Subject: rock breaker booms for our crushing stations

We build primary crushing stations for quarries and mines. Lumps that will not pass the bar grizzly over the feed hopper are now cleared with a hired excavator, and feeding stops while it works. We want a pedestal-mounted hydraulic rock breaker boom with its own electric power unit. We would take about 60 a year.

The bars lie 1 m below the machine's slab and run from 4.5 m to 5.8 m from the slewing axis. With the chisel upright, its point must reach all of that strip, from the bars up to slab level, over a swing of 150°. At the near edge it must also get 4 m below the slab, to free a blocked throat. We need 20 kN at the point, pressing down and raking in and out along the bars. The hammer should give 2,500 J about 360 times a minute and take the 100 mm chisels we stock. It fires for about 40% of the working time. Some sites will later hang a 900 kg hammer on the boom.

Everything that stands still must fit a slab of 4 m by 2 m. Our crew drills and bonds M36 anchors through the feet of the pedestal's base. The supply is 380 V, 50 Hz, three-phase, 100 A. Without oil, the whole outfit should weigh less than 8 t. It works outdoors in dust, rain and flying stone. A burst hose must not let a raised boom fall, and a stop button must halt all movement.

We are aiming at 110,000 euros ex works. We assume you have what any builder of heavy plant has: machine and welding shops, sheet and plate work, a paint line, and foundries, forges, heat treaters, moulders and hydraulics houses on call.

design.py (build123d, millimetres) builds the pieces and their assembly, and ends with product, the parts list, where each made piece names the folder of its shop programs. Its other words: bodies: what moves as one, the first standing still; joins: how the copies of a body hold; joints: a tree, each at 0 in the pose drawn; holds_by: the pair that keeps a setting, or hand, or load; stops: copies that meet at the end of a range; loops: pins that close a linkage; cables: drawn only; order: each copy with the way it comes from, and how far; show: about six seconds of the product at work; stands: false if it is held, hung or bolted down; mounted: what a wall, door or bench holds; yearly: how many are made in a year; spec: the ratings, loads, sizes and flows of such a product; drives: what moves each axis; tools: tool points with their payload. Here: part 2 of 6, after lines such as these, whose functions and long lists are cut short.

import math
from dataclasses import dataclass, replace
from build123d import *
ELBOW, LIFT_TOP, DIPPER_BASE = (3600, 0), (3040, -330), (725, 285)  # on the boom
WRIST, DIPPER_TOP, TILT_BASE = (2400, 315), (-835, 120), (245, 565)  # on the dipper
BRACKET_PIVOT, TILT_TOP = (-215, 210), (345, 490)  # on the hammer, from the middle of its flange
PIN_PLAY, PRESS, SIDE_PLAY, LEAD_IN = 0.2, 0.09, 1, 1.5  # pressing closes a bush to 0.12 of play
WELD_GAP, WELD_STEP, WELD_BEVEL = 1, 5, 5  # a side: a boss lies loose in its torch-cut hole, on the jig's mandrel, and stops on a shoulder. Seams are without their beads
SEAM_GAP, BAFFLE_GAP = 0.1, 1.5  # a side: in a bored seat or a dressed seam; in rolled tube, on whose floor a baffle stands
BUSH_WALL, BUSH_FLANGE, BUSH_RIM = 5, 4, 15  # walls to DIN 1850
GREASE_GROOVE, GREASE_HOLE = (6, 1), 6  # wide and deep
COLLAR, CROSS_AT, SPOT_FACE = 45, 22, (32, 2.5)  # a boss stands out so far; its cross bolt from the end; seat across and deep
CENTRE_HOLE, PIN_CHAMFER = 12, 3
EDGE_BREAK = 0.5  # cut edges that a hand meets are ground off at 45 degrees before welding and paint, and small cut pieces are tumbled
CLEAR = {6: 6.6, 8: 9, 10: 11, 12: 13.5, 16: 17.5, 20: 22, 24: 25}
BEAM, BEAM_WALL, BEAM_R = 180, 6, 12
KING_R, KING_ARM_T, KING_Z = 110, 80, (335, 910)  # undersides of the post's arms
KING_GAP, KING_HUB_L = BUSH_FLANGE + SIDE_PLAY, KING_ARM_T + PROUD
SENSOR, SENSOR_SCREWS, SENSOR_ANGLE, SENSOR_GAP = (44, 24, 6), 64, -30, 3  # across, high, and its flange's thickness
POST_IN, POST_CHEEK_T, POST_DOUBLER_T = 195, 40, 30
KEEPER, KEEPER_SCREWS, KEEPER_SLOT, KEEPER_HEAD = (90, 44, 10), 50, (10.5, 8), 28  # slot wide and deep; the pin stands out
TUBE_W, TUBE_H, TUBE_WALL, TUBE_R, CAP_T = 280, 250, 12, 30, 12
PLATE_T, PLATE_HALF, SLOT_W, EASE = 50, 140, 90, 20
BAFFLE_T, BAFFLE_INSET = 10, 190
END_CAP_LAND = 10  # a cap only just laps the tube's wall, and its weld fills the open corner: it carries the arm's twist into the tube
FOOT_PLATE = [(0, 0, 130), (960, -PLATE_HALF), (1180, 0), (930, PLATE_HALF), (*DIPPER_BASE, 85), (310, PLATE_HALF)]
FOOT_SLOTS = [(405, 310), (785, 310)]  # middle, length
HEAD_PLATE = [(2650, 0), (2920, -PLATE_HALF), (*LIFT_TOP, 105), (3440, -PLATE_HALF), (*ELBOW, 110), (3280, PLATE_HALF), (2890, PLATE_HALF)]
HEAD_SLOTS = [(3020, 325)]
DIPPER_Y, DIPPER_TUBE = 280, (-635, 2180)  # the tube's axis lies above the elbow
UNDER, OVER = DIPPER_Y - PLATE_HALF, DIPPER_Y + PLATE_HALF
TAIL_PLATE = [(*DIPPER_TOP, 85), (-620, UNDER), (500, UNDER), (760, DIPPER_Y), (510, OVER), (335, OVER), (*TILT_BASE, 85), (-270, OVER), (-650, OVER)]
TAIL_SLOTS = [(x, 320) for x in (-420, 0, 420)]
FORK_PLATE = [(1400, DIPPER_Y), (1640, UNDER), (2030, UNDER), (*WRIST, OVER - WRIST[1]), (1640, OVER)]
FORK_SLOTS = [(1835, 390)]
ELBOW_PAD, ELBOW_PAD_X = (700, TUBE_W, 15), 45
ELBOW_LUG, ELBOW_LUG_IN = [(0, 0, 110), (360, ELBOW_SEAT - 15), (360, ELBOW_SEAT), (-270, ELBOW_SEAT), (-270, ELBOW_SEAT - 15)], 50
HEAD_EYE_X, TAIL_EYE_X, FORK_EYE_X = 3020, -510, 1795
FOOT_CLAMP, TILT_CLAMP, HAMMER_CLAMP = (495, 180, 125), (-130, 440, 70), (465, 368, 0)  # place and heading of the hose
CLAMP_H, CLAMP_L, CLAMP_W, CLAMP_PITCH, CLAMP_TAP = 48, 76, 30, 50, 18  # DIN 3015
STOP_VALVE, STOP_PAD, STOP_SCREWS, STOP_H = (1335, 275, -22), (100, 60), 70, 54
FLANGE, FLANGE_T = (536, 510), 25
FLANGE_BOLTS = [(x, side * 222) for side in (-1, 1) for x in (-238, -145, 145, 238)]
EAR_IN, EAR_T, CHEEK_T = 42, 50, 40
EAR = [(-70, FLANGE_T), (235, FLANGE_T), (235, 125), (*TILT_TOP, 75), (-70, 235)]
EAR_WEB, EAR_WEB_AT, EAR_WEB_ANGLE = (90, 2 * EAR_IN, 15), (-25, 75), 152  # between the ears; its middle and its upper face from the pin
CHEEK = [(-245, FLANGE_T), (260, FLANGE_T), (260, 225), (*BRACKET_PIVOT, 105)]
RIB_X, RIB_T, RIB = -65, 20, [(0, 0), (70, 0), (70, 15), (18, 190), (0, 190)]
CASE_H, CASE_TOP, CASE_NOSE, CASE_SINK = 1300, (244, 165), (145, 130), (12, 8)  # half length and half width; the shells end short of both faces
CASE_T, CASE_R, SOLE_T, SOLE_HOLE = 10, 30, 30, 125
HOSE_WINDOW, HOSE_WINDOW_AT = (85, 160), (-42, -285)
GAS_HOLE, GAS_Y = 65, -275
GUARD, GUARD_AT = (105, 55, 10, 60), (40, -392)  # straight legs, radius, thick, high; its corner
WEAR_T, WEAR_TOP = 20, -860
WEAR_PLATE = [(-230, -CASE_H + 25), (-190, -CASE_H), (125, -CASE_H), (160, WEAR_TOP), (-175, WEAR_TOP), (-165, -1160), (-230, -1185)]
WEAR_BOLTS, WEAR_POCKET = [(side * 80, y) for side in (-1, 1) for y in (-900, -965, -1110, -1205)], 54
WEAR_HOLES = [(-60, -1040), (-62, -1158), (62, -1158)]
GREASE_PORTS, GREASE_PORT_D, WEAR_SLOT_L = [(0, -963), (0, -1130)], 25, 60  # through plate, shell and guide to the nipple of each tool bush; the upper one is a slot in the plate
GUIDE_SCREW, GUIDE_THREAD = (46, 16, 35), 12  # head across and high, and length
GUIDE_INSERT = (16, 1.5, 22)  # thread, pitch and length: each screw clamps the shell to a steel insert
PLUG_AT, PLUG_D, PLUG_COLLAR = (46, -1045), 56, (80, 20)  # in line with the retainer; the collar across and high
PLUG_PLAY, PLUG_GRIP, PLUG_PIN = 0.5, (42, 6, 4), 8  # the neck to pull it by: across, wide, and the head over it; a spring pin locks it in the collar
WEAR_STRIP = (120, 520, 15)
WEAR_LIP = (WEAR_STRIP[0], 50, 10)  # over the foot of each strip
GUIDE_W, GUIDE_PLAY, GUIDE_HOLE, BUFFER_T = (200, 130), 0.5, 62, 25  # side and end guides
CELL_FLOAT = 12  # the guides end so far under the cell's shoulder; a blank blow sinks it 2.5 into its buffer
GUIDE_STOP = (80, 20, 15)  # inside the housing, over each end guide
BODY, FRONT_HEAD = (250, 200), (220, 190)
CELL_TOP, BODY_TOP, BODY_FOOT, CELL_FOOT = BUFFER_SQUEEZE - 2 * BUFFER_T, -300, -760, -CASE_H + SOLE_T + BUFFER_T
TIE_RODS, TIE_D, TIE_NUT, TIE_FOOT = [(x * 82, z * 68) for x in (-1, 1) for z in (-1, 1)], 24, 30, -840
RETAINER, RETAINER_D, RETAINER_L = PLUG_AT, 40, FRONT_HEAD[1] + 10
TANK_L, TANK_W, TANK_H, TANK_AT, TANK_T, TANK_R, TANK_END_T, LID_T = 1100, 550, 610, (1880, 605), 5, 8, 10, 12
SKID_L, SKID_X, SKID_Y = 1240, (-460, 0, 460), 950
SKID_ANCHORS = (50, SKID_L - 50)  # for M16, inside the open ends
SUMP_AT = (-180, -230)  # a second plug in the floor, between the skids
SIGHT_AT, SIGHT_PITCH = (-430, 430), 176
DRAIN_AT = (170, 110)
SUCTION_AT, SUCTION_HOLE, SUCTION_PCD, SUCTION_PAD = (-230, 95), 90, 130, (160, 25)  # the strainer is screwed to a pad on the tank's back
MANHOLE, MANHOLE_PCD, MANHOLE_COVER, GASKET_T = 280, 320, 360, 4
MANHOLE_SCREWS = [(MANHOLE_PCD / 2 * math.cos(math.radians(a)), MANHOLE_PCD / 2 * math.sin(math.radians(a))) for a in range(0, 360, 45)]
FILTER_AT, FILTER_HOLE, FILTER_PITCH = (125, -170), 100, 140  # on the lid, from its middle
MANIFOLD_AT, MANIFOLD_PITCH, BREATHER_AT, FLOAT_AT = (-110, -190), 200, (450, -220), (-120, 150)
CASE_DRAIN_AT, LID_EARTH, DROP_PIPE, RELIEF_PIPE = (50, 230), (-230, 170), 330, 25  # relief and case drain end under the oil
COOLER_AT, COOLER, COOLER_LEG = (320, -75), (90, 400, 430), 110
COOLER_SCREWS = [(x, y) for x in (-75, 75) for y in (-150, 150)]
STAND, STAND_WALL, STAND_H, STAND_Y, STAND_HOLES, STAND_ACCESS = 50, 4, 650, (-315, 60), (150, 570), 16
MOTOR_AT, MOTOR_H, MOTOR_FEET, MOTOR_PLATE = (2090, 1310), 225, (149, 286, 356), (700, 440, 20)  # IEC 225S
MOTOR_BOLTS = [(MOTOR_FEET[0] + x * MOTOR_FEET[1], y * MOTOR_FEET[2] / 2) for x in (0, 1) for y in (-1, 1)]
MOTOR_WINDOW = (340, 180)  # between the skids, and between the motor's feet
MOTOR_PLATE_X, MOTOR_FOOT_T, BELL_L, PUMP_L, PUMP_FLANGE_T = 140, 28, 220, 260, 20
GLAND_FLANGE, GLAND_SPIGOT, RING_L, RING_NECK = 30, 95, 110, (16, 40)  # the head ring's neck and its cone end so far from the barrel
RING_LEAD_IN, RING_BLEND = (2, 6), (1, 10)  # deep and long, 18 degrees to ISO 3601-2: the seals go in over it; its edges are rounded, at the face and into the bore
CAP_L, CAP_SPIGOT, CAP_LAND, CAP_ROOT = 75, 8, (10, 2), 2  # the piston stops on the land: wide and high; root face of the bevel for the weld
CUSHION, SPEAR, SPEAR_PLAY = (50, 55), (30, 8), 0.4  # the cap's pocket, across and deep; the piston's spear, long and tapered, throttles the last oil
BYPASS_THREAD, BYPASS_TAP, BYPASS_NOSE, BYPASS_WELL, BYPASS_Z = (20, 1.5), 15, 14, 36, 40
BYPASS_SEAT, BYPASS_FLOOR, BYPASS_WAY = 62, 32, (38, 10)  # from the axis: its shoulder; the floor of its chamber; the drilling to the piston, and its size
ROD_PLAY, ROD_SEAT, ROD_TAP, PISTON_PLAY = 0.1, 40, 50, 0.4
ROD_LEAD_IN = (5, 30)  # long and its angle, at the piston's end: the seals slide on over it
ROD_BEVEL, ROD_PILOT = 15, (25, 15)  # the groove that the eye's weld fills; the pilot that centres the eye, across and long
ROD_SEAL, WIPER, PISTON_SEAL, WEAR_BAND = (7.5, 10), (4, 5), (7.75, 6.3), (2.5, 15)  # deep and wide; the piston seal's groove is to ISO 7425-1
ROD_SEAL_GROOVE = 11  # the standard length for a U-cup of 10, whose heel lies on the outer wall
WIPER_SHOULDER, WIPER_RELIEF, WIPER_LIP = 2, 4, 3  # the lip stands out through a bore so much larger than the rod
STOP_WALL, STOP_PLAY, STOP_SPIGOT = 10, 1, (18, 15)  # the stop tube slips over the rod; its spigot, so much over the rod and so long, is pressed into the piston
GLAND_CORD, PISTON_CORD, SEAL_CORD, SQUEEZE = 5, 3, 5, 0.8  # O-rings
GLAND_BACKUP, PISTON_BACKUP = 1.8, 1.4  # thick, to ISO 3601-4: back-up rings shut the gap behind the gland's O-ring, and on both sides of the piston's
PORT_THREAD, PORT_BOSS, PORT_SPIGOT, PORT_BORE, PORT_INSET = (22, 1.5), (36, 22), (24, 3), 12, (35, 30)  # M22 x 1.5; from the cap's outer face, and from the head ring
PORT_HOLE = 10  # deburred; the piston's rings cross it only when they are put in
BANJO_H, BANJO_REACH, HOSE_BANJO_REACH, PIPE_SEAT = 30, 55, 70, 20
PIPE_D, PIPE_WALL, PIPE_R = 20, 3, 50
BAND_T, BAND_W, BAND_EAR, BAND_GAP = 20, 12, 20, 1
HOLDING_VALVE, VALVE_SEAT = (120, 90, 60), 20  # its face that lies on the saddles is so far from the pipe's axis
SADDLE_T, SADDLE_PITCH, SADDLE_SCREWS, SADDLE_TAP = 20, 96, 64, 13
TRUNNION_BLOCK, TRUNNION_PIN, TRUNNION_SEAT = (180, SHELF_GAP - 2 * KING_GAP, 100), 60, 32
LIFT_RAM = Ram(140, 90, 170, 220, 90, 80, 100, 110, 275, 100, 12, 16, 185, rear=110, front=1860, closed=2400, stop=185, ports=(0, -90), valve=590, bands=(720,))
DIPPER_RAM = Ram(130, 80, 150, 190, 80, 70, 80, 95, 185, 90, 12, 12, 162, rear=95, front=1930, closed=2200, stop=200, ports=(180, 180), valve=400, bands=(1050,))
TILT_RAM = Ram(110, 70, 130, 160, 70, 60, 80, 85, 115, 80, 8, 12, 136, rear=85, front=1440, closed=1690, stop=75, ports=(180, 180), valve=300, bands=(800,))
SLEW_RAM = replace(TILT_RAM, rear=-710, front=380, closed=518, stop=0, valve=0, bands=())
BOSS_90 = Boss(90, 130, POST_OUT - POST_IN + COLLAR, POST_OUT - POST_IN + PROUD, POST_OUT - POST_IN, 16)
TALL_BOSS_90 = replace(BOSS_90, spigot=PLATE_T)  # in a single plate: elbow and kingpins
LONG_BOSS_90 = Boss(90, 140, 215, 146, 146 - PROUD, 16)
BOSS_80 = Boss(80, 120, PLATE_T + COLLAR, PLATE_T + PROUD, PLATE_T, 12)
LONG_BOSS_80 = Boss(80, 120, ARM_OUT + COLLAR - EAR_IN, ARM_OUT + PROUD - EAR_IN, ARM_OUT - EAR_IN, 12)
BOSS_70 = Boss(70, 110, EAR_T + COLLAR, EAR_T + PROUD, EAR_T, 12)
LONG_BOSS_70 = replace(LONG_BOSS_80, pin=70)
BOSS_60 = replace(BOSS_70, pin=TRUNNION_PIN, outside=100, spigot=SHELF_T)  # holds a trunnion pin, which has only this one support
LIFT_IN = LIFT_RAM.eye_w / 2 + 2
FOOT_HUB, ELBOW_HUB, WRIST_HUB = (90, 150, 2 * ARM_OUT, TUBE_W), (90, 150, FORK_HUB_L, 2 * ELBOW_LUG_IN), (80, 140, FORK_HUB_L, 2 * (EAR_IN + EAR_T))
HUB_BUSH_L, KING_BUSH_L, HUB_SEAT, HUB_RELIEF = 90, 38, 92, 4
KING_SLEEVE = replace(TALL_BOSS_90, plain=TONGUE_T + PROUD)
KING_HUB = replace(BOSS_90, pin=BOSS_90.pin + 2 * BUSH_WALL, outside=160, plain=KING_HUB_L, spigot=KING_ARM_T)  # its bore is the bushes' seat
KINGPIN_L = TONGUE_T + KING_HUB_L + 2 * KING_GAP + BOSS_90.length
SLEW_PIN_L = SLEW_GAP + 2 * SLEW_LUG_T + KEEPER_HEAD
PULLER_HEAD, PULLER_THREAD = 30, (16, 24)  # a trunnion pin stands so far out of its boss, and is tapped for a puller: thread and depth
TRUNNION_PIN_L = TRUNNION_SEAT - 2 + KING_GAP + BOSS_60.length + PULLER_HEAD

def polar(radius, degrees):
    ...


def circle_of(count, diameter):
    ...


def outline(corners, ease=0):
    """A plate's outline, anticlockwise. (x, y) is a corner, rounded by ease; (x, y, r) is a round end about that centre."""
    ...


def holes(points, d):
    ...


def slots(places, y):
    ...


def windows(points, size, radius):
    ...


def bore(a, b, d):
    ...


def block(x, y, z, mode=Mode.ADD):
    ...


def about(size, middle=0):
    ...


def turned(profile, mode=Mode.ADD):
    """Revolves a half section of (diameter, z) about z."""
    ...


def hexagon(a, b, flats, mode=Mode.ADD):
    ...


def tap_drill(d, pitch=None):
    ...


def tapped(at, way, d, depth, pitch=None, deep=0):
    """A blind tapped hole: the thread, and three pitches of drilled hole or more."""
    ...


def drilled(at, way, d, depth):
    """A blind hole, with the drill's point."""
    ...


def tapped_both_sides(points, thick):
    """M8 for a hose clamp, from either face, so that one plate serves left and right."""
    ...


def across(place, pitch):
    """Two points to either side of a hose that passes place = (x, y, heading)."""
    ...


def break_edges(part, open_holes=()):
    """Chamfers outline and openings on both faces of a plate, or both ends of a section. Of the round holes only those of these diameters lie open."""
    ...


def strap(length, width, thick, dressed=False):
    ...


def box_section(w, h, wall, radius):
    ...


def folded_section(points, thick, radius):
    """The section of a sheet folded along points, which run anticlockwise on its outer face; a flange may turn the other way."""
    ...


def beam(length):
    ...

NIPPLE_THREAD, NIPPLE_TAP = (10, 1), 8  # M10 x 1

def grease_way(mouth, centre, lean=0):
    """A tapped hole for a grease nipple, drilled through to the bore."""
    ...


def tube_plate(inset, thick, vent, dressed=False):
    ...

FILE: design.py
def make_end_cap():
    return tube_plate(END_CAP_LAND, CAP_T, 12, dressed=True)  # vent


def make_baffle():
    return tube_plate(TUBE_WALL + BAFFLE_GAP, BAFFLE_T, 20)


def seat(boss):
    return boss.outside - 2 * WELD_STEP + 2 * WELD_GAP


EYE_TAP = 30


def make_foot_plate():
    with BuildPart() as part:
        with BuildSketch():
            add(outline(FOOT_PLATE, EASE))
            slots(FOOT_SLOTS, 0)
            holes([(0, 0)], FOOT_HUB[1] + 2 * WELD_GAP)
            holes([DIPPER_BASE], seat(LONG_BOSS_80))
        extrude(amount=PLATE_T)
        break_edges(part)
        tapped_both_sides([FOOT_CLAMP[:2]], PLATE_T)
    return part.part


def make_head_plate():
    with BuildPart() as part:
        with BuildSketch():
            add(outline(HEAD_PLATE, EASE))
            slots(HEAD_SLOTS, 0)
            holes([LIFT_TOP], seat(LONG_BOSS_90))
            holes([ELBOW], seat(BOSS_90))
        extrude(amount=PLATE_T)
        break_edges(part)
        tapped((HEAD_EYE_X, PLATE_HALF, PLATE_T / 2), (0, -1, 0), 16, EYE_TAP)
    return part.part


TAIL_TAPS = across(TILT_CLAMP, CLAMP_PITCH) + across(HAMMER_CLAMP, CLAMP_PITCH)


def make_tail_plate():
    with BuildPart() as part:
        with BuildSketch():
            add(outline(TAIL_PLATE, EASE))
            slots(TAIL_SLOTS, DIPPER_Y)
            holes([DIPPER_TOP], seat(LONG_BOSS_80))
            holes([TILT_BASE], seat(LONG_BOSS_70))
        extrude(amount=PLATE_T)
        break_edges(part)
        tapped((TAIL_EYE_X, OVER, PLATE_T / 2), (0, -1, 0), 16, EYE_TAP)
        tapped_both_sides(TAIL_TAPS, PLATE_T)
    return part.part


def make_fork_plate():
    with BuildPart() as part:
        with BuildSketch():
            add(outline(FORK_PLATE, EASE))
            slots(FORK_SLOTS, DIPPER_Y)
            holes([WRIST], seat(BOSS_80))
        extrude(amount=PLATE_T)
        break_edges(part)
        tapped((FORK_EYE_X, OVER, PLATE_T / 2), (0, -1, 0), 16, EYE_TAP)
    return part.part


def make_elbow_pad():
    return strap(*ELBOW_PAD, dressed=True)


def make_elbow_lug():
    with BuildPart() as part:
        with BuildSketch():
            add(outline(ELBOW_LUG))
            holes([(0, 0)], ELBOW_HUB[1] + 2 * WELD_GAP)
        extrude(amount=PLATE_T)
        break_edges(part)
    return part.part


STOP_TAPS = [(side * STOP_SCREWS / 2, side * 18) for side in (-1, 1)]


def make_valve_pad():
    with BuildPart() as part:
        with BuildSketch():
            RectangleRounded(*STOP_PAD, 10)
        extrude(amount=PLATE_T)
        for x, y in STOP_TAPS:
            tapped((x, y, PLATE_T), (0, 0, -1), 8, CLAMP_TAP)
    return part.part


# ================================================================ bosses, pins and bushes
def sleeve_profile(inside, outside, length, edge=2, c=LEAD_IN):
    return [(inside + 2 * c, 0), (outside - 2 * edge, 0), (outside, edge), (outside, length - edge), (outside - 2 * edge, length), (inside + 2 * c, length), (inside, length - c), (inside, c)]


def boss_profile(b, length):
    profile, spigot = sleeve_profile(b.pin, b.outside, length), b.outside - 2 * WELD_STEP
    profile[1:3] = [(spigot - 2 * WELD_BEVEL, 0), (spigot, WELD_BEVEL), (spigot, b.spigot), (b.outside, b.spigot)]
    return profile


def boss(b):
    z, face = b.length - CROSS_AT, b.outside / 2 - SPOT_FACE[1]
    with BuildPart() as part:
        turned(boss_profile(b, b.length))
        bore((-b.outside, 0, z), (b.outside, 0, z), CLEAR[b.bolt])
        for side in (-1, 1):
            bore((side * face, 0, z), (side * b.outside, 0, z), SPOT_FACE[0])
    return part.part


def make_boss_90():
    return boss(BOSS_90)


def make_tall_boss_90():
    return boss(TALL_BOSS_90)


def make_long_boss_90():
    return boss(LONG_BOSS_90)


def make_boss_80():
    return boss(BOSS_80)


def make_long_boss_80():
    return boss(LONG_BOSS_80)


def make_boss_70():
    return boss(BOSS_70)


def make_long_boss_70():
    return boss(LONG_BOSS_70)


def make_boss_60():
    return boss(BOSS_60)


def plain_boss(b):
    with BuildPart() as part:
        turned(boss_profile(b, b.plain))
    return part.part


def make_plain_boss_90():
    return plain_boss(BOSS_90)


def make_plain_tall_boss_90():
    return plain_boss(TALL_BOSS_90)


def make_plain_long_boss_90():
    return plain_boss(LONG_BOSS_90)


def make_plain_boss_80():
    return plain_boss(BOSS_80)


def make_plain_long_boss_80():
    return plain_boss(LONG_BOSS_80)


def make_plain_boss_70():
    return plain_boss(BOSS_70)


def make_plain_long_boss_70():
    return plain_boss(LONG_BOSS_70)


def hub_profile(pin, outside, length, waist):
    """A seat for a bush in each end, and room for grease between them."""
    seat_d, middle, thick, (low, high) = pin + 2 * BUSH_WALL, pin + HUB_RELIEF, outside + 2 * WELD_STEP, about(waist, length / 2)
    profile = sleeve_profile(seat_d, outside, length)
    profile[-1:-1] = [(seat_d, length - HUB_SEAT), (middle, length - HUB_SEAT), (middle, HUB_SEAT), (seat_d, HUB_SEAT)]
    profile[3:3] = [(outside, low), (thick, low), (thick, high), (outside, high)]
    return profile


def hub(pin, outside, length, waist):
    with BuildPart() as part:
        turned(hub_profile(pin, outside, length, waist))
        grease_way((outside / 2 + WELD_STEP, 0, length / 2), (0, 0, length / 2))
    return part.part


def make_king_sleeve():
    return plain_boss(KING_SLEEVE)


def make_king_hub():
    with BuildPart() as part:
        add(plain_boss(KING_HUB))
        bore((0, 0, KING_HUB_L / 2), (KING_R, 0, KING_HUB_L / 2), tap_drill(*NIPPLE_THREAD))
    return part.part


def make_foot_hub():
    return hub(*FOOT_HUB)


def make_elbow_hub():
    return hub(*ELBOW_HUB)


def make_wrist_hub():
    return hub(*WRIST_HUB)


def pin_profile(d, length):
    d, c, deep = d - PIN_PLAY, PIN_CHAMFER, CENTRE_HOLE / 2 / math.tan(math.radians(30))
    return [(0, deep), (CENTRE_HOLE, 0), (d - 2 * c, 0), (d, c), (d, length - c), (d - 2 * c, length), (CENTRE_HOLE, length), (0, length - deep)]


def cross_pin(b, length, head=0):
    z = length - head - CROSS_AT
    with BuildPart() as part:
        turned(pin_profile(b.pin, length))
        bore((-b.pin, 0, z), (b.pin, 0, z), CLEAR[b.bolt])
    return part.part


# Each pivot of the arm: its boss, and how far the boss begins from the middle.
PIVOTS = {"foot": (BOSS_90, POST_IN), "lift base": (BOSS_90, LIFT_IN), "lift top": (LONG_BOSS_90, LIFT_IN), "elbow": (TALL_BOSS_90, TUBE_W / 2),
          "dipper base": (LONG_BOSS_80, EAR_IN), "dipper top": (LONG_BOSS_80, EAR_IN),
          "wrist": (BOSS_80, TUBE_W / 2), "tilt base": (LONG_BOSS_70, EAR_IN), "tilt top": (BOSS_70, EAR_IN)}


def pin_length(pivot):
    b, inner = PIVOTS[pivot]
    return 2 * inner + b.length + b.plain


def pivot_pin(pivot):
    return cross_pin(PIVOTS[pivot][0], pin_length(pivot))


def make_foot_pin():
    return pivot_pin("foot")


def make_lift_base_pin():
    return pivot_pin("lift base")


def make_lift_top_pin():
    return pivot_pin("lift top")


def make_elbow_pin():
    return pivot_pin("elbow")


def make_pin_80():  # both ends of the dipper cylinder, and the wrist
    return pivot_pin("wrist")


def make_tilt_base_pin():
    return pivot_pin("tilt base")


def make_tilt_top_pin():
    return pivot_pin("tilt top")


SENSOR_TAPS, SENSOR_TAP = [polar(side * SENSOR_SCREWS / 2, SENSOR_ANGLE) for side in (-1, 1)], 13


def make_kingpin():
    with BuildPart() as part:
        add(cross_pin(BOSS_90, KINGPIN_L))
        for x, y in SENSOR_TAPS:
            tapped((x, y, KINGPIN_L), (0, 0, -1), 6, SENSOR_TAP)
    return part.part


def kept_pin(d, length):
    z = length - KEEPER_HEAD
    with BuildPart() as part:
        turned(pin_profile(d, length))
        block((d / 2 - KEEPER_SLOT[1], d), (-d, d), (z, z + KEEPER_SLOT[0]), Mode.SUBTRACT)
    return part.part


def make_slew_pin():
    return kept_pin(SLEW_RAM.pin, SLEW_PIN_L)


def make_trunnion_pin():
    with BuildPart() as part:
        add(cross_pin(BOSS_60, TRUNNION_PIN_L, PULLER_HEAD))
        tapped((0, 0, TRUNNION_PIN_L), (0, 0, -1), *PULLER_THREAD)
    return part.part


def make_keeper():
    with BuildPart() as part:
        with BuildSketch():
            RectangleRounded(KEEPER[1] - 0.6, KEEPER[0], 4)
            holes([(0, y) for y in about(KEEPER_SCREWS)], CLEAR[12])
        extrude(amount=KEEPER[2])
    return part.part


def flanged_bush_profile(pin, length):
    """The flange is the thrust washer; it stands on z = 0."""
    seat_d, rim = pin + 2 * BUSH_WALL + PRESS, pin + 2 * BUSH_RIM
    return [(pin + 2, -length), (seat_d - 2, -length), (seat_d, 1 - length), (seat_d, 0), (rim, 0), (rim, BUSH_FLANGE), (pin + 2, BUSH_FLANGE), (pin, BUSH_FLANGE - 1), (pin, 1 - length)]


def flanged_bush(pin, length):
    with BuildPart() as part:
        turned(flanged_bush_profile(pin, length))
        if length >= HUB_BUSH_L:  # a short bush is greased from its inner end
            groove(pin, GREASE_GROOVE[1], about(GREASE_GROOVE[0], -length / 2))
    return part.part


def groove(d, depth, z):
    """A turned groove: outward from d if depth is positive, inward if it is negative."""
    start = d - math.copysign(2, depth)
    turned([(start, z[0]), (d + 2 * depth, z[0]), (d + 2 * depth, z[1]), (start, z[1])], Mode.SUBTRACT)


def make_hub_bush_90():
    return flanged_bush(FOOT_HUB[0], HUB_BUSH_L)


def make_hub_bush_80():
    return flanged_bush(WRIST_HUB[0], HUB_BUSH_L)


def make_king_bush():
    return flanged_bush(BOSS_90.pin, KING_BUSH_L)


def make_trunnion_bush():
    return flanged_bush(TRUNNION_PIN, TRUNNION_SEAT - 2)


def eye_bush_profile(ram):
    return sleeve_profile(ram.pin, ram.pin + 2 * BUSH_WALL + PRESS, ram.eye_w, 1, 1)


def eye_bush(ram):
    middle = ram.eye_w / 2
    with BuildPart() as part:
        turned(eye_bush_profile(ram))
        groove(ram.pin, GREASE_GROOVE[1], about(2 * GREASE_GROOVE[0], middle))
        bore((0, 0, middle), (-ram.pin, 0, middle), GREASE_HOLE)
    return part.part


def make_eye_bush_90():
    return eye_bush(LIFT_RAM)


def make_eye_bush_80():
    return eye_bush(DIPPER_RAM)


def make_eye_bush_70():
    return eye_bush(TILT_RAM)


# ================================================================ cylinders
def eye_outline(ram):
    foot = ram.rod / 2 + 8
    return [(0, 0, ram.eye_r), (ram.neck, -foot), (ram.neck, foot)]


def eye(ram):
    with BuildPart() as part:
        with BuildSketch():
            add(outline(eye_outline(ram)))
            holes([(0, 0)], ram.pin + 2 * BUSH_WALL)
        extrude(amount=ram.eye_w)
        chamfer([edge for face in part.faces().filter_by(Plane.XY) for edge in face.outer_wire().edges().sort_by(Axis.X)[:-1]], EDGE_BREAK)
        chamfer([edge for face in part.faces().filter_by(Plane.XY) for edge in face.inner_wires()[0].edges()], LEAD_IN)
        grease_way((-ram.eye_r, 0, ram.eye_w / 2), (0, 0, ram.eye_w / 2))
    return part.part


def shank_profile(ram):
    """Of (diameter, x)."""
    d, pilot, end = ram.rod - 2, ROD_PILOT[0] - 0.2, ram.shank + ROD_PILOT[1]
    return [(0, ram.neck), (d, ram.neck), (d, ram.shank - ROD_BEVEL), (d - 2 * ROD_BEVEL, ram.shank), (pilot, ram.shank), (pilot, end - 1), (pilot - 2, end), (0, end)]


def rod_eye(ram):
    middle = ram.eye_w / 2
    with BuildPart() as part:
        add(eye(ram))
        revolve(Face(Wire.make_polygon([(x, d / 2, middle) for d, x in shank_profile(ram)])), Axis((0, 0, middle), (1, 0, 0)))
    return part.part


def port_seat(radius, angle, z):
    """The seat for a port boss, and the hole from it to the axis."""
    mouth = (*polar(radius, angle), z)
    drilled(mouth, (*polar(-1, angle), 0), *PORT_SPIGOT)
    bore(mouth, (0, 0, z), PORT_HOLE)


def cap_profile(ram):
    """The spigot backs the root of the weld, whose bevel takes the barrel's whole wall."""
    top, spigot, root, (pocket, deep) = CAP_L + CAP_SPIGOT, ram.bore - 0.1, ram.bore + 2 * CAP_ROOT, CUSHION
    land, step = ram.bore - 2 * CAP_LAND[0], top - CAP_LAND[1]
    return [(0, 0), (ram.tube - 10, 0), (ram.tube, 5), (ram.tube, CAP_L - (ram.tube - root) / 2), (root, CAP_L), (spigot, CAP_L), (spigot, top - 1), (spigot - 2, top),
            (land, top), (land, step), (pocket + 2, step), (pocket, step - 1), (pocket, top - deep), (0, top - deep)]


def cap(ram):
    with BuildPart() as part:
        turned(cap_profile(ram))
        port_seat(ram.tube / 2, 0, PORT_INSET[0])
        for d, floor in ((BYPASS_WELL, BYPASS_SEAT), (BYPASS_THREAD[0], BYPASS_SEAT - BYPASS_TAP), (tap_drill(*BYPASS_THREAD), BYPASS_FLOOR), (BYPASS_NOSE, 0)):
            bore((-ram.tube, 0, BYPASS_Z), (-floor, 0, BYPASS_Z), d)
        bore((-BYPASS_WAY[0], 0, BYPASS_Z), (-BYPASS_WAY[0], 0, CAP_L + CAP_SPIGOT), BYPASS_WAY[1])
    return part.part


def barrel(ram):  # cylinder tube, sold honed to H8
    with BuildPart() as part:
        with BuildSketch():
            Circle(ram.tube / 2)
            holes([(0, 0)], ram.bore)
        extrude(amount=ram.barrel_l)
        break_edges(part)
        port_seat(ram.tube / 2, ram.ports[1], ram.port_x[1] - ram.barrel_from)
    return part.part


def head_ring_profile(ram):
    """Its bevel takes the barrel's whole wall. It is butt welded on a mandrel that grips the honed bore and backs the root, and then honed through from that bore."""
    root, (deep, long) = ram.bore + 2 * CAP_ROOT, RING_LEAD_IN
    return [(ram.bore, 0), (root, 0), (ram.tube, (ram.tube - root) / 2), (ram.tube, RING_NECK[0]), (ram.ring, RING_NECK[1]), (ram.ring, RING_L - 1), (ram.ring - 2, RING_L), (ram.bore + 2 * deep, RING_L), (ram.bore, RING_L - long)]


def head_ring(ram):
    with BuildPart() as part:
        turned(profile := head_ring_profile(ram))
        for (d, z), radius in zip(profile[-2:], RING_BLEND):
            fillet(part.edges().filter_by(GeomType.CIRCLE).sort_by_distance((d / 2, 0, z))[0], radius)
        for x, y in circle_of(ram.screws, ram.pcd):
            tapped((x, y, RING_L), (0, 0, -1), ram.screw, 2 * ram.screw)
    return part.part


# Middles of the gland's seals, from the face that meets the head ring. The O-ring slides only a short way past the lead-in, and seals in the ring's full wall, away from its weld.
GLAND_O_RING_Z, ROD_SEAL_Z, WIPER_Z = -45, -10, GLAND_FLANGE - WIPER_SHOULDER - WIPER[1] / 2


def o_ring_groove(cord):
    return cord * SQUEEZE, cord * 1.2


GLAND_BACKUP_Z = GLAND_O_RING_Z + (o_ring_groove(GLAND_CORD)[1] + GLAND_BACKUP) / 2


def gland_profile(ram):
    inside, spigot, tip, relief = ram.rod + 0.1, ram.bore - 0.1, -GLAND_SPIGOT, ram.rod + WIPER_RELIEF
    return [(inside + 3, tip), (spigot - 3, tip), (spigot, tip + 4), (spigot, 0), (ram.ring - 2 * EDGE_BREAK, 0), (ram.ring, EDGE_BREAK), (ram.ring, GLAND_FLANGE - 2), (ram.ring - 4, GLAND_FLANGE),
            (relief + 1, GLAND_FLANGE), (relief, GLAND_FLANGE - 0.5), (relief, WIPER_Z), (inside, WIPER_Z), (inside, tip + 1.5)]


def gland_grooves(ram):
    (depth, width), heel = o_ring_groove(GLAND_CORD), ROD_SEAL_Z + ROD_SEAL[1] / 2
    return [(ram.bore, -depth, (GLAND_O_RING_Z - width / 2, GLAND_BACKUP_Z + GLAND_BACKUP / 2)), (ram.rod, ROD_SEAL[0], (heel - ROD_SEAL_GROOVE, heel)), (ram.rod, WIPER[0], about(WIPER[1], WIPER_Z))]


def gland(ram):
    with BuildPart() as part:
        turned(gland_profile(ram))
        for sizes in gland_grooves(ram):
            groove(*sizes)
        with BuildSketch():
            with Locations(*circle_of(ram.screws, ram.pcd)):
                Circle(CLEAR[ram.screw] / 2)
        extrude(amount=GLAND_FLANGE, mode=Mode.SUBTRACT)
    return part.part


def band_places(ram):
    return 8 + WEAR_BAND[1] / 2, ram.piston - 8 - WEAR_BAND[1] / 2


def piston_profile(ram):
    outside, top, floor = ram.bore - PISTON_PLAY, ram.piston, ram.piston - ROD_SEAT
    spear, (length, taper), socket, step = CUSHION[0] - SPEAR_PLAY, SPEAR, ram.rod + STOP_SPIGOT[0], top - STOP_SPIGOT[1]
    return [(CLEAR[24], -length), (spear - 2, -length), (spear, taper - length), (spear, 0), (outside - 4, 0), (outside, 2), (outside, top - 2), (outside - 4, top),
            (socket + 2, top), (socket, top - 1), (socket, step), (ram.rod + 2, step), (ram.rod, step - 1), (ram.rod, floor), (CLEAR[24], floor)]


def piston_o_ring_z(ram):
    return ram.piston - (ROD_SEAT + STOP_SPIGOT[1]) / 2


def piston_grooves(ram):
    depth, width = o_ring_groove(PISTON_CORD)
    return [(ram.bore, -PISTON_SEAL[0], about(PISTON_SEAL[1], ram.piston / 2)), *[(ram.bore, -WEAR_BAND[0], about(WEAR_BAND[1], z)) for z in band_places(ram)],
            (ram.rod - ROD_PLAY, depth, about(width + 2 * PISTON_BACKUP, piston_o_ring_z(ram)))]


def piston(ram):
    with BuildPart() as part:
        turned(piston_profile(ram))
        for sizes in piston_grooves(ram):
            groove(*sizes)
    return part.part


def stop_tube_profile(ram):
    """It doesn't touch the chrome, and comes off with the piston; then the gland slides off too."""
    outside, spigot, shoulder = ram.rod + 2 * STOP_WALL, ram.rod + STOP_SPIGOT[0] + PRESS, STOP_SPIGOT[1] + 1
    profile = sleeve_profile(ram.rod + STOP_PLAY, outside, STOP_SPIGOT[1] + ram.stop, 1, 1)
    profile[1:3] = [(spigot - 2, 0), (spigot, 1), (spigot, shoulder), (outside, shoulder)]
    return profile


def stop_tube(ram):
    with BuildPart() as part:
        turned(stop_tube_profile(ram))
    return part.part


def piston_rod(ram):
    d, (long, angle) = ram.rod - ROD_PLAY, ROD_LEAD_IN
    with BuildPart() as part:
        turned([(0, 0), (d - 2 * long * math.tan(math.radians(angle)), 0), (d, long), (d, ram.rod_l - EDGE_BREAK), (d - 2 * EDGE_BREAK, ram.rod_l), (0, ram.rod_l)])
        tapped((0, 0, 0), (0, 0, 1), 24, ROD_TAP)
        drilled((0, 0, ram.rod_l), (0, 0, -1), *ROD_PILOT)
    return part.part


def band_bolts(ram):
    return -(ram.tube / 2 + BAND_W + 14), ram.pipe_out + PIPE_D / 2 + 14


def band_half(ram):
    left, right = band_bolts(ram)
    with BuildPart() as part:
        with BuildSketch():
            Circle(ram.tube / 2 + BAND_W)
            with Locations(((left + right) / 2, 0)):
                RectangleRounded(right - left + 28, 2 * (BAND_EAR + BAND_GAP), 4)
            holes([(0, 0)], ram.tube)
            holes([(ram.pipe_out, 0)], PIPE_D)
            with Locations((0, BAND_GAP)):
                Rectangle(4 * ram.tube, ram.tube, align=(Align.CENTER, Align.MAX), mode=Mode.SUBTRACT)
        extrude(amount=BAND_T)
        for x in (left, right):
            bore((x, 0, BAND_T / 2), (x, BAND_EAR + BAND_GAP, BAND_T / 2), CLEAR[10])
    return part.part


def saddle_top(ram):
    return ram.pipe_out - VALVE_SEAT


def saddle(ram):
    """Two are welded on the barrel; the holding valve is screwed to them."""
    with BuildPart() as part:
        with BuildSketch():
            Rectangle(saddle_top(ram), HOLDING_VALVE[1], align=(Align.MIN, Align.CENTER))
            holes([(0, 0)], ram.tube)
        extrude(amount=SADDLE_T)
        for y in about(SADDLE_SCREWS):
            tapped((saddle_top(ram), y, SADDLE_T / 2), (-1, 0, 0), 8, SADDLE_TAP)
    return part.part


PORT_TAP, PORT_DRILL = 16, 20


def port_boss_profile():
    (d, high), (spigot, deep), core = PORT_BOSS, PORT_SPIGOT, tap_drill(*PORT_THREAD)
    return [(PORT_BORE, -deep), (spigot - 1.2, -deep), (spigot - 0.2, 0.5 - deep), (spigot - 0.2, 0), (d, 0), (d, high - 1), (d - 2, high),
            (PORT_THREAD[0], high), (PORT_THREAD[0], high - PORT_TAP), (core, high - PORT_TAP), (core, high - PORT_DRILL), (PORT_BORE, high - PORT_DRILL)]


def make_port_boss():
    with BuildPart() as part:
        turned(port_boss_profile())
    return part.part

def pipe_points(ram, which):
    """Corners of a cylinder's steel line, in the cylinder's own frame."""
    base, head = ram.port_x
    seat_x, valve_x = BANJO_REACH - PIPE_SEAT, HOLDING_VALVE[0] / 2 - PIPE_SEAT

    def at(x, angle):
        side, y = polar(ram.pipe_out, angle)
        return Vector(x, y, -side)

    if which == "base":
        return [at(base + seat_x, ram.ports[0]), at(ram.valve - valve_x, ram.ports[0])]
    start = at(head - seat_x, ram.ports[1])
    # The line winds round the barrel in straights and bends, as the tube bender forms it
    wind = [at(head - 120 - 90 * k, ram.ports[1] + (ram.ports[0] - ram.ports[1]) * k / 2) for k in range(3)] if ram.ports[0] != ram.ports[1] else []
    return [start, *wind, at(ram.valve + valve_x, ram.ports[0])]


def pipe(ram, which):
    points = pipe_points(ram, which)
    with BuildPart() as part:
        with BuildLine() as path:
            FilletPolyline(*points, radius=PIPE_R) if len(points) > 2 else Line(*points)
        with BuildSketch(Plane(points[0], z_dir=points[1] - points[0])):
            Circle(PIPE_D / 2)
            holes([(0, 0)], PIPE_D - 2 * PIPE_WALL)
        sweep(path=path.wire())
    return part.part


TRUNNION_NIPPLE_X, TRUNNION_GREASE_DEEP = TRUNNION_BLOCK[1] / 2 - TRUNNION_SEAT - 2, 62  # into the floor of each seat


def make_trunnion_block():
    wide, high, thick = TRUNNION_BLOCK
    with BuildPart() as part:
        with BuildSketch():
            RectangleRounded(high, wide, 25)
            holes([(0, 0)], SLEW_RAM.tube + 2 * SEAM_GAP)  # bored to suit its tube
        extrude(amount=thick)
        for side in (-1, 1):
            bore((side * high / 2, 0, thick / 2), (side * (high / 2 - TRUNNION_SEAT), 0, thick / 2), TRUNNION_PIN + 2 * BUSH_WALL)
            tapped((side * TRUNNION_NIPPLE_X, wide / 2, thick / 2), (0, -1, 0), NIPPLE_THREAD[0], NIPPLE_TAP, NIPPLE_THREAD[1], TRUNNION_GREASE_DEEP)
    return part.part


def make_eye_140():
    return eye(LIFT_RAM)


def make_rod_eye_140():
    return rod_eye(LIFT_RAM)


def make_cap_140():
    return cap(LIFT_RAM)


def make_head_ring_140():
    return head_ring(LIFT_RAM)


def make_gland_140():
    return gland(LIFT_RAM)


def make_piston_140():
    return piston(LIFT_RAM)


def make_saddle_140():
    return saddle(LIFT_RAM)


def make_band_140():
    return band_half(LIFT_RAM)


def make_eye_130():
    return eye(DIPPER_RAM)


def make_rod_eye_130():
    return rod_eye(DIPPER_RAM)


def make_cap_130():
    return cap(DIPPER_RAM)


def make_head_ring_130():
    return head_ring(DIPPER_RAM)


def make_gland_130():
    return gland(DIPPER_RAM)


def make_piston_130():
    return piston(DIPPER_RAM)


def make_saddle_130():
    return saddle(DIPPER_RAM)


def make_band_130():
    return band_half(DIPPER_RAM)


def make_eye_110():
    return eye(TILT_RAM)


def make_rod_eye_110():
    return rod_eye(TILT_RAM)


def make_cap_110():
    return cap(TILT_RAM)


def make_head_ring_110():
    return head_ring(TILT_RAM)


def make_gland_110():
    return gland(TILT_RAM)


def make_piston_110():
    return piston(TILT_RAM)


def make_saddle_110():
    return saddle(TILT_RAM)


def make_band_110():
    return band_half(TILT_RAM)


def make_lift_barrel():
    return barrel(LIFT_RAM)


def make_lift_rod():
    return piston_rod(LIFT_RAM)


def make_lift_head_pipe():
    return pipe(LIFT_RAM, "head")


def make_lift_base_pipe():
    return pipe(LIFT_RAM, "base")


def make_dipper_barrel():
    return barrel(DIPPER_RAM)


def make_dipper_rod():
    return piston_rod(DIPPER_RAM)


def make_dipper_head_pipe():
    return pipe(DIPPER_RAM, "head")


def make_dipper_base_pipe():
    return pipe(DIPPER_RAM, "base")


def make_tilt_barrel():
    return barrel(TILT_RAM)


def make_tilt_rod():
    return piston_rod(TILT_RAM)


def make_tilt_head_pipe():
    return pipe(TILT_RAM, "head")


def make_tilt_base_pipe():
    return pipe(TILT_RAM, "base")


def make_slew_barrel():
    return barrel(SLEW_RAM)


def make_slew_rod():
    return piston_rod(SLEW_RAM)


def make_stop_tube_140():
    return stop_tube(LIFT_RAM)


def make_stop_tube_130():
    return stop_tube(DIPPER_RAM)


def make_stop_tube_110():
    return stop_tube(TILT_RAM)


# ================================================================ hammer bracket and housing
def make_bracket_base():
    with BuildPart() as part:
        with BuildSketch():
            RectangleRounded(*FLANGE, 8)
            holes(FLANGE_BOLTS, CLEAR[20])
        extrude(amount=FLANGE_T)
        break_edges(part)
    return part.part


def make_bracket_ear():
    with BuildPart() as part:
        with BuildSketch():
            add(outline(EAR))
            holes([TILT_TOP], seat(BOSS_70))
        extrude(amount=EAR_T)
        break_edges(part)
    return part.part


def make_ear_web():
    return strap(*EAR_WEB)


def make_bracket_cheek():
    with BuildPart() as part:
        with BuildSketch():
            add(outline(CHEEK))
            holes([BRACKET_PIVOT], WRIST_HUB[1] + 2 * WELD_GAP)
        extrude(amount=CHEEK_T)
        break_edges(part)
    return part.part


def make_bracket_rib():
    with BuildPart() as part:
        extrude(outline(RIB), RIB_T)
    return part.part


TAPER, LEAN = (math.atan((top - nose) / CASE_H) for top, nose in zip(CASE_TOP, CASE_NOSE))  # of the end faces, of the sides
CASE_BEND = CASE_R + CASE_T
SHELL_Y = (-CASE_SINK[0], CASE_SINK[1] - CASE_H)
SHELL_EDGE = (SHELL_Y[0] - SHELL_Y[1]) / math.cos(TAPER)


def case_size(y, inset=0):
    """Length and width of the housing at a height, less an inset all round."""
    return 2 * (CASE_TOP[0] + y * math.tan(TAPER) - inset), 2 * (CASE_TOP[1] + y * math.tan(LEAN) - inset)


def shell_side():
    """Corners of a shell's flat side, where its two bends begin."""
    right = [(case_size(y)[0] / 2 - CASE_BEND / math.cos(TAPER), y) for y in SHELL_Y[::-1]]
    return right + [(-x, y) for x, y in right[::-1]]


def shell_leg(down):
    """Height of a shell's leg, which ends in the seam, so far down its bend."""
    y = SHELL_Y[0] - down * math.cos(TAPER) - CASE_BEND * math.sin(TAPER)
    return (CASE_TOP[1] + y * math.sin(LEAN)) / math.cos(LEAN) - 0.02


GAS_DOWN = SHELL_Y[0] - GAS_Y


def make_left_shell():
    with BuildPart() as part:
        with BuildSketch():
            add(outline(shell_side()))
            windows([HOSE_WINDOW_AT], HOSE_WINDOW, EASE)
            holes(WEAR_BOLTS, CLEAR[GUIDE_THREAD])
            holes([PLUG_AT], PLUG_D + 2 * WELD_GAP)
            holes(GREASE_PORTS, GREASE_PORT_D)
        extrude(amount=CASE_T)
        chamfer([edge for face in part.faces().filter_by(Plane.XY) for edge in face.inner_wires().sort_by(SortBy.LENGTH)[-1].edges()], EDGE_BREAK)  # the hose window
        for side in (1, -1):
            corner = Vector(side * shell_side()[1][0], SHELL_Y[0], 0)
            out, down = Vector(side * math.cos(TAPER), -math.sin(TAPER), 0), Vector(-side * math.sin(TAPER), -math.cos(TAPER), 0)
            up = Vector(0, 0, 1)
            edge = Face(Wire.make_polygon([corner, corner + down * SHELL_EDGE, corner + down * SHELL_EDGE + up * CASE_T, corner + up * CASE_T]))
            revolve(edge, Axis(corner + up * CASE_BEND, down * side), 90)
            root = corner + out * CASE_R
            leg = Face(Wire.make_polygon([root + down * s + up * z for s, z in ((0, CASE_BEND), (SHELL_EDGE, CASE_BEND), (SHELL_EDGE, shell_leg(SHELL_EDGE)), (0, shell_leg(0)))]))
            extrude(leg, CASE_T, dir=out)
            if side > 0:  # half of the hole for the gas valve
                middle = root + down * GAS_DOWN + up * shell_leg(GAS_DOWN)
                bore(middle - out, middle + out * (CASE_T + 1), GAS_HOLE)
    return part.part


def make_right_shell():
    with BuildPart() as part:
        mirror(make_left_shell(), Plane.YZ)
    return part.part


def make_case_flange():
    with BuildPart() as part:
        with BuildSketch():
            RectangleRounded(*FLANGE, 8)
            windows([(0, 0)], case_size(SHELL_Y[0], -SEAM_GAP), CASE_BEND)
            holes(FLANGE_BOLTS, CLEAR[20])
        extrude(amount=FLANGE_T)
        break_edges(part)
    return part.part


def make_sole_plate():
    with BuildPart() as part:
        with BuildSketch():
            RectangleRounded(*case_size(SHELL_Y[1], CASE_T + SEAM_GAP), CASE_R)
            holes([(0, 0)], SOLE_HOLE)
        extrude(amount=SOLE_T)
        break_edges(part, [SOLE_HOLE])
    return part.part


WEAR_OPENINGS = (WEAR_POCKET, GREASE_PORT_D, WEAR_T)


def make_wear_plate():
    with BuildPart() as part:
        with BuildSketch():
            add(outline(WEAR_PLATE, 10))
            holes(WEAR_BOLTS, WEAR_POCKET)
            holes(WEAR_HOLES, WEAR_T)
            holes([PLUG_AT], PLUG_D + 2 * WELD_GAP)
            holes(GREASE_PORTS[1:], GREASE_PORT_D)
            with Locations(GREASE_PORTS[0]):
                SlotOverall(WEAR_SLOT_L, GREASE_PORT_D, rotation=90, mode=Mode.SUBTRACT)
        extrude(amount=WEAR_T)
        break_edges(part, WEAR_OPENINGS)
    return part.part


PLUG_PIN_Z = PLUG_COLLAR[1] / 2


def plug_collar_profile():
    return sleeve_profile(PLUG_D, *PLUG_COLLAR, 1, 1)


def make_plug_collar():
    with BuildPart() as part:
        turned(plug_collar_profile())
        bore((-PLUG_COLLAR[0], 0, PLUG_PIN_Z), (PLUG_COLLAR[0], 0, PLUG_PIN_Z), PLUG_PIN)
    return part.part


def plug_profile():
    """It ends just short of the retainer, and keeps it in; z = 0 is the face of the wear plate."""
    d, tip = PLUG_D - PLUG_PLAY, round(RETAINER_L / 2 + 1 - case_size(PLUG_AT[1])[1] / 2 - WEAR_T)
    top = PLUG_COLLAR[1] + PLUG_GRIP[1] + PLUG_GRIP[2]
    return [(0, tip), (d - 4, tip), (d, tip + 2), (d, top - 1), (d - 2, top), (0, top)]


def plug_neck():
    return PLUG_D - PLUG_PLAY, (PLUG_GRIP[0] - PLUG_D + PLUG_PLAY) / 2, (PLUG_COLLAR[1], PLUG_COLLAR[1] + PLUG_GRIP[1])


def make_plug():
    with BuildPart() as part:
        turned(plug_profile())
        groove(*plug_neck())
        bore((-PLUG_D, 0, PLUG_PIN_Z), (PLUG_D, 0, PLUG_PIN_Z), PLUG_PIN + PLUG_PLAY)
    return part.part


def make_wear_strip():
    return strap(*WEAR_STRIP, dressed=True)


def make_wear_lip():
    return strap(*WEAR_LIP)


def guard_section():
    leg, radius, thick, _ = GUARD
    reach = leg + radius + thick / 2
    return folded_section([(thick / 2 - reach, -thick / 2), (thick / 2, -thick / 2), (thick / 2, reach - thick / 2)], thick, radius - thick / 2)


def make_hose_guard():
    with BuildPart() as part:
        extrude(guard_section(), GUARD[3])
        break_edges(part)
    return part.part


GUIDE_Y = (SOLE_T - CASE_H, BODY_FOOT - CELL_FLOAT)


def guide_thickness(which, y):
    return (case_size(y, CASE_T + (0.4, 0.05)[which])[which] - FRONT_HEAD[which]) / 2 - GUIDE_PLAY


def guide_blank(which, width):
    """A wedge between the front head (z = 0) and the tapered wall."""
    section = [(GUIDE_Y[0], 0), (GUIDE_Y[1], 0), *[(y, guide_thickness(which, y)) for y in GUIDE_Y[::-1]]]
    extrude(Plane.YZ * outline(section), width / 2, both=True)


def side_guide_hole(x, y):
    """A point on the guide's sloping face, and the way in."""
    y = y * math.cos(LEAN) + CASE_T * math.sin(LEAN)
    return Vector(x, y, guide_thickness(1, y)), Vector(0, math.sin(LEAN), -math.cos(LEAN))


GUIDE_HOLES = [(side * PLUG_AT[0], PLUG_AT[1]) for side in (-1, 1)]  # to the retainer, so that one guide serves left and right


def make_side_guide():
    with BuildPart() as part:
        guide_blank(1, GUIDE_W[0])
        for x, y in WEAR_BOLTS:
            mouth, way = side_guide_hole(x, y)
            bore(mouth - way, mouth + way * 60, GUIDE_INSERT[0])
        with BuildSketch():
            with Locations(*GUIDE_HOLES):
                Circle(GUIDE_HOLE / 2)
            with Locations(*GREASE_PORTS):
                Circle(GREASE_PORT_D / 2)
        extrude(amount=60, mode=Mode.SUBTRACT)
    return part.part


def make_end_guide():
    with BuildPart() as part:
        guide_blank(0, GUIDE_W[1])
    return part.part


def make_guide_stop():
    return strap(*GUIDE_STOP)


def make_top_buffer():
    with BuildPart() as part:
        with BuildSketch():
            RectangleRounded(*case_size(-2 * BUFFER_T, CASE_T + 0.5), CASE_R)
            holes(TIE_RODS, 48)
        extrude(amount=BUFFER_T)
    return part.part


def make_collar_buffer():
    with BuildPart() as part:
        with BuildSketch():
            RectangleRounded(*case_size(-3 * BUFFER_T, CASE_T), CASE_R)
            windows([(0, 0)], BODY, 8)
        extrude(amount=BUFFER_T)
    return part.part


def make_bottom_buffer():
    with BuildPart() as part:
        with BuildSketch():
            RectangleRounded(*case_size(SOLE_T - CASE_H, CASE_T + 1), CASE_R)
            for side in (-1, 1):  # notches that keep the guides in their places
                windows([(0, side * (FRONT_HEAD[1] / 2 + 50))], (GUIDE_W[0] + 1, 100), 1)
                windows([(side * (FRONT_HEAD[0] / 2 + 50), 0)], (100, GUIDE_W[1] + 0.4), 1)
            holes([(0, 0)], SOLE_HOLE)
        extrude(amount=BUFFER_T)
    return part.part


# ================================================================ power unit
TANK_LINE = [(-TANK_W / 2, TANK_H), (-TANK_W / 2, 0), (TANK_W / 2, 0)]
SIGHT_TAPS = [(SIGHT_AT[0], y) for y in about(SIGHT_PITCH, SIGHT_AT[1])]
MANHOLE_Y = TANK_H / 2
LID_TAPS = [(x, FILTER_AT[1]) for x in about(FILTER_PITCH, FILTER_AT[0])] + [(x, MANIFOLD_AT[1]) for x in about(MANIFOLD_PITCH, MANIFOLD_AT[0])] + [(COOLER_AT[0] + x, COOLER_AT[1] + y) for x, y in COOLER_SCREWS]
LID_PORTS = [BREATHER_AT, FLOAT_AT, CASE_DRAIN_AT]
MOTOR_TAPS = [(x - MOTOR_PLATE_X, y) for x, y in MOTOR_BOLTS]


def make_skid():
    with BuildPart() as part:
        add(beam(SKID_L))
        break_edges(part)
        for z in SKID_ANCHORS:
            bore((0, 0, z), (0, BEAM, z), CLEAR[16])
    return part.part


def make_sight_pad():
    with BuildPart() as part:
        with BuildSketch():
            SlotOverall(SIGHT_PITCH + 44, 44, rotation=90)
            holes([(0, y) for y in about(SIGHT_PITCH)], 10)
        extrude(amount=TANK_END_T)
    return part.part


def make_tank_body():
    with BuildPart() as part:
        extrude(folded_section(TANK_LINE, TANK_T, TANK_R), TANK_L / 2, both=True)
        rims = ShapeList(part.faces().sort_by(axis)[end] for axis, end in ((Axis.X, -1), (Axis.Z, 0), (Axis.Z, -1)))
        chamfer(rims.edges(), EDGE_BREAK)
        for z, y in SIGHT_TAPS:
            bore((-TANK_W / 2, y, z), (0, y, z), CLEAR[10])
        bore((SUMP_AT[0], 0, SUMP_AT[1]), (SUMP_AT[0], TANK_T, SUMP_AT[1]), PORT_SPIGOT[0])
    return part.part


def make_tank_back():
    with BuildPart() as part:
        with BuildSketch():
            with Locations((0, TANK_T)):
                Rectangle(TANK_L, TANK_H - TANK_T, align=(Align.CENTER, Align.MIN))
            holes([SUCTION_AT], SUCTION_HOLE)
        extrude(amount=TANK_T)
        break_edges(part)
    return part.part


SUCTION_SCREWS, SUCTION_TAP = circle_of(4, SUCTION_PCD), 13


def make_suction_pad():
    with BuildPart() as part:
        with BuildSketch():
            Circle(SUCTION_PAD[0] / 2)
            holes([(0, 0)], SUCTION_HOLE)
        extrude(amount=SUCTION_PAD[1])
        for x, y in SUCTION_SCREWS:
            tapped((x, y, SUCTION_PAD[1]), (0, 0, -1), 10, SUCTION_TAP)
    return part.part


def suction_flange(thick, hole):
    with BuildPart() as part:
        with BuildSketch():
            Circle(SUCTION_PAD[0] / 2)
            holes(SUCTION_SCREWS, CLEAR[10])
            holes([(0, 0)], hole)
        extrude(amount=thick)
    return part.part


def make_suction_gasket():
    return suction_flange(GASKET_T, SUCTION_HOLE)


def tank_wall(height):
    half = TANK_W / 2 - TANK_T
    with BuildSketch() as sketch:
        with Locations((0, TANK_T)):
            Rectangle(2 * half, height - TANK_T, align=(Align.CENTER, Align.MIN))
        fillet(sketch.vertices().group_by(Axis.Y)[0].sort_by(Axis.X)[0], TANK_R)
    return sketch.sketch


def make_drain_end():
    with BuildPart() as part:
        with BuildSketch():
            add(tank_wall(TANK_H))
            holes([DRAIN_AT], PORT_SPIGOT[0])
        extrude(amount=TANK_END_T)
        break_edges(part)
    return part.part


def make_manhole_end():
    with BuildPart() as part:
        with BuildSketch():
            add(tank_wall(TANK_H))
            holes([(0, MANHOLE_Y)], MANHOLE)
            holes([(x, y + MANHOLE_Y) for x, y in MANHOLE_SCREWS], 10)
        extrude(amount=TANK_END_T)
        break_edges(part)
    return part.part


def make_tank_baffle():
    with BuildPart() as part:
        with BuildSketch():
            add(tank_wall(TANK_H * 2 / 3))
            windows([(0, 0)], (200, 160), 30)
        extrude(amount=TANK_T)
    return part.part


def manhole_disc(thick, hole=0, dressed=False):
    with BuildPart() as part:
        with BuildSketch():
            Circle(MANHOLE_COVER / 2)
            holes(MANHOLE_SCREWS, CLEAR[10])
            if hole:
                holes([(0, 0)], hole)
        extrude(amount=thick)
        if dressed:
            break_edges(part)
    return part.part


def make_manhole_cover():
    return manhole_disc(TANK_END_T, dressed=True)


def make_manhole_gasket():
    return manhole_disc(GASKET_T, MANHOLE)


def make_tank_lid():
    with BuildPart() as part:
        with BuildSketch():
            RectangleRounded(TANK_L + 20, TANK_W + 20, 10)
            holes([FILTER_AT], FILTER_HOLE)
            holes([MANIFOLD_AT], RELIEF_PIPE + 3)
            holes(LID_PORTS, PORT_THREAD[0])
            holes([*LID_TAPS, LID_EARTH], 10)
        extrude(amount=LID_T)
        break_edges(part)
    return part.part


def make_cabinet_stand():
    with BuildPart() as part:
        extrude(box_section(STAND, STAND, STAND_WALL, 2 * STAND_WALL), STAND_H)
        break_edges(part)
        for z in STAND_HOLES:
            bore((-STAND, 0, z), (0, 0, z), CLEAR[8])
            bore((0, 0, z), (STAND, 0, z), STAND_ACCESS)  # the screw's head passes the outer wall
    return part.part


def make_motor_plate():
    with BuildPart() as part:
        with BuildSketch():
            RectangleRounded(*MOTOR_PLATE[:2], EASE)
            holes(MOTOR_TAPS, 16)
            windows([(0, 0)], MOTOR_WINDOW, 2 * EASE)
        extrude(amount=MOTOR_PLATE[2])
        break_edges(part)
    return part.part


# ================================================================ bought: fasteners and seals
def chamfered_hexagon(flats, high):
    corner, cut = flats * 2 / math.sqrt(3), flats * 0.062
    hexagon((0, 0, 0), (0, 0, high), flats)
    turned([(0, 0), (flats, 0), (corner + 0.1, cut), (corner + 0.1, high - cut), (flats, high), (0, high)], Mode.INTERSECT)


def shank(d, length):
    turned([(0, 0), (d, 0), (d, 0.6 - length), (d - 1.2, -length), (0, -length)])
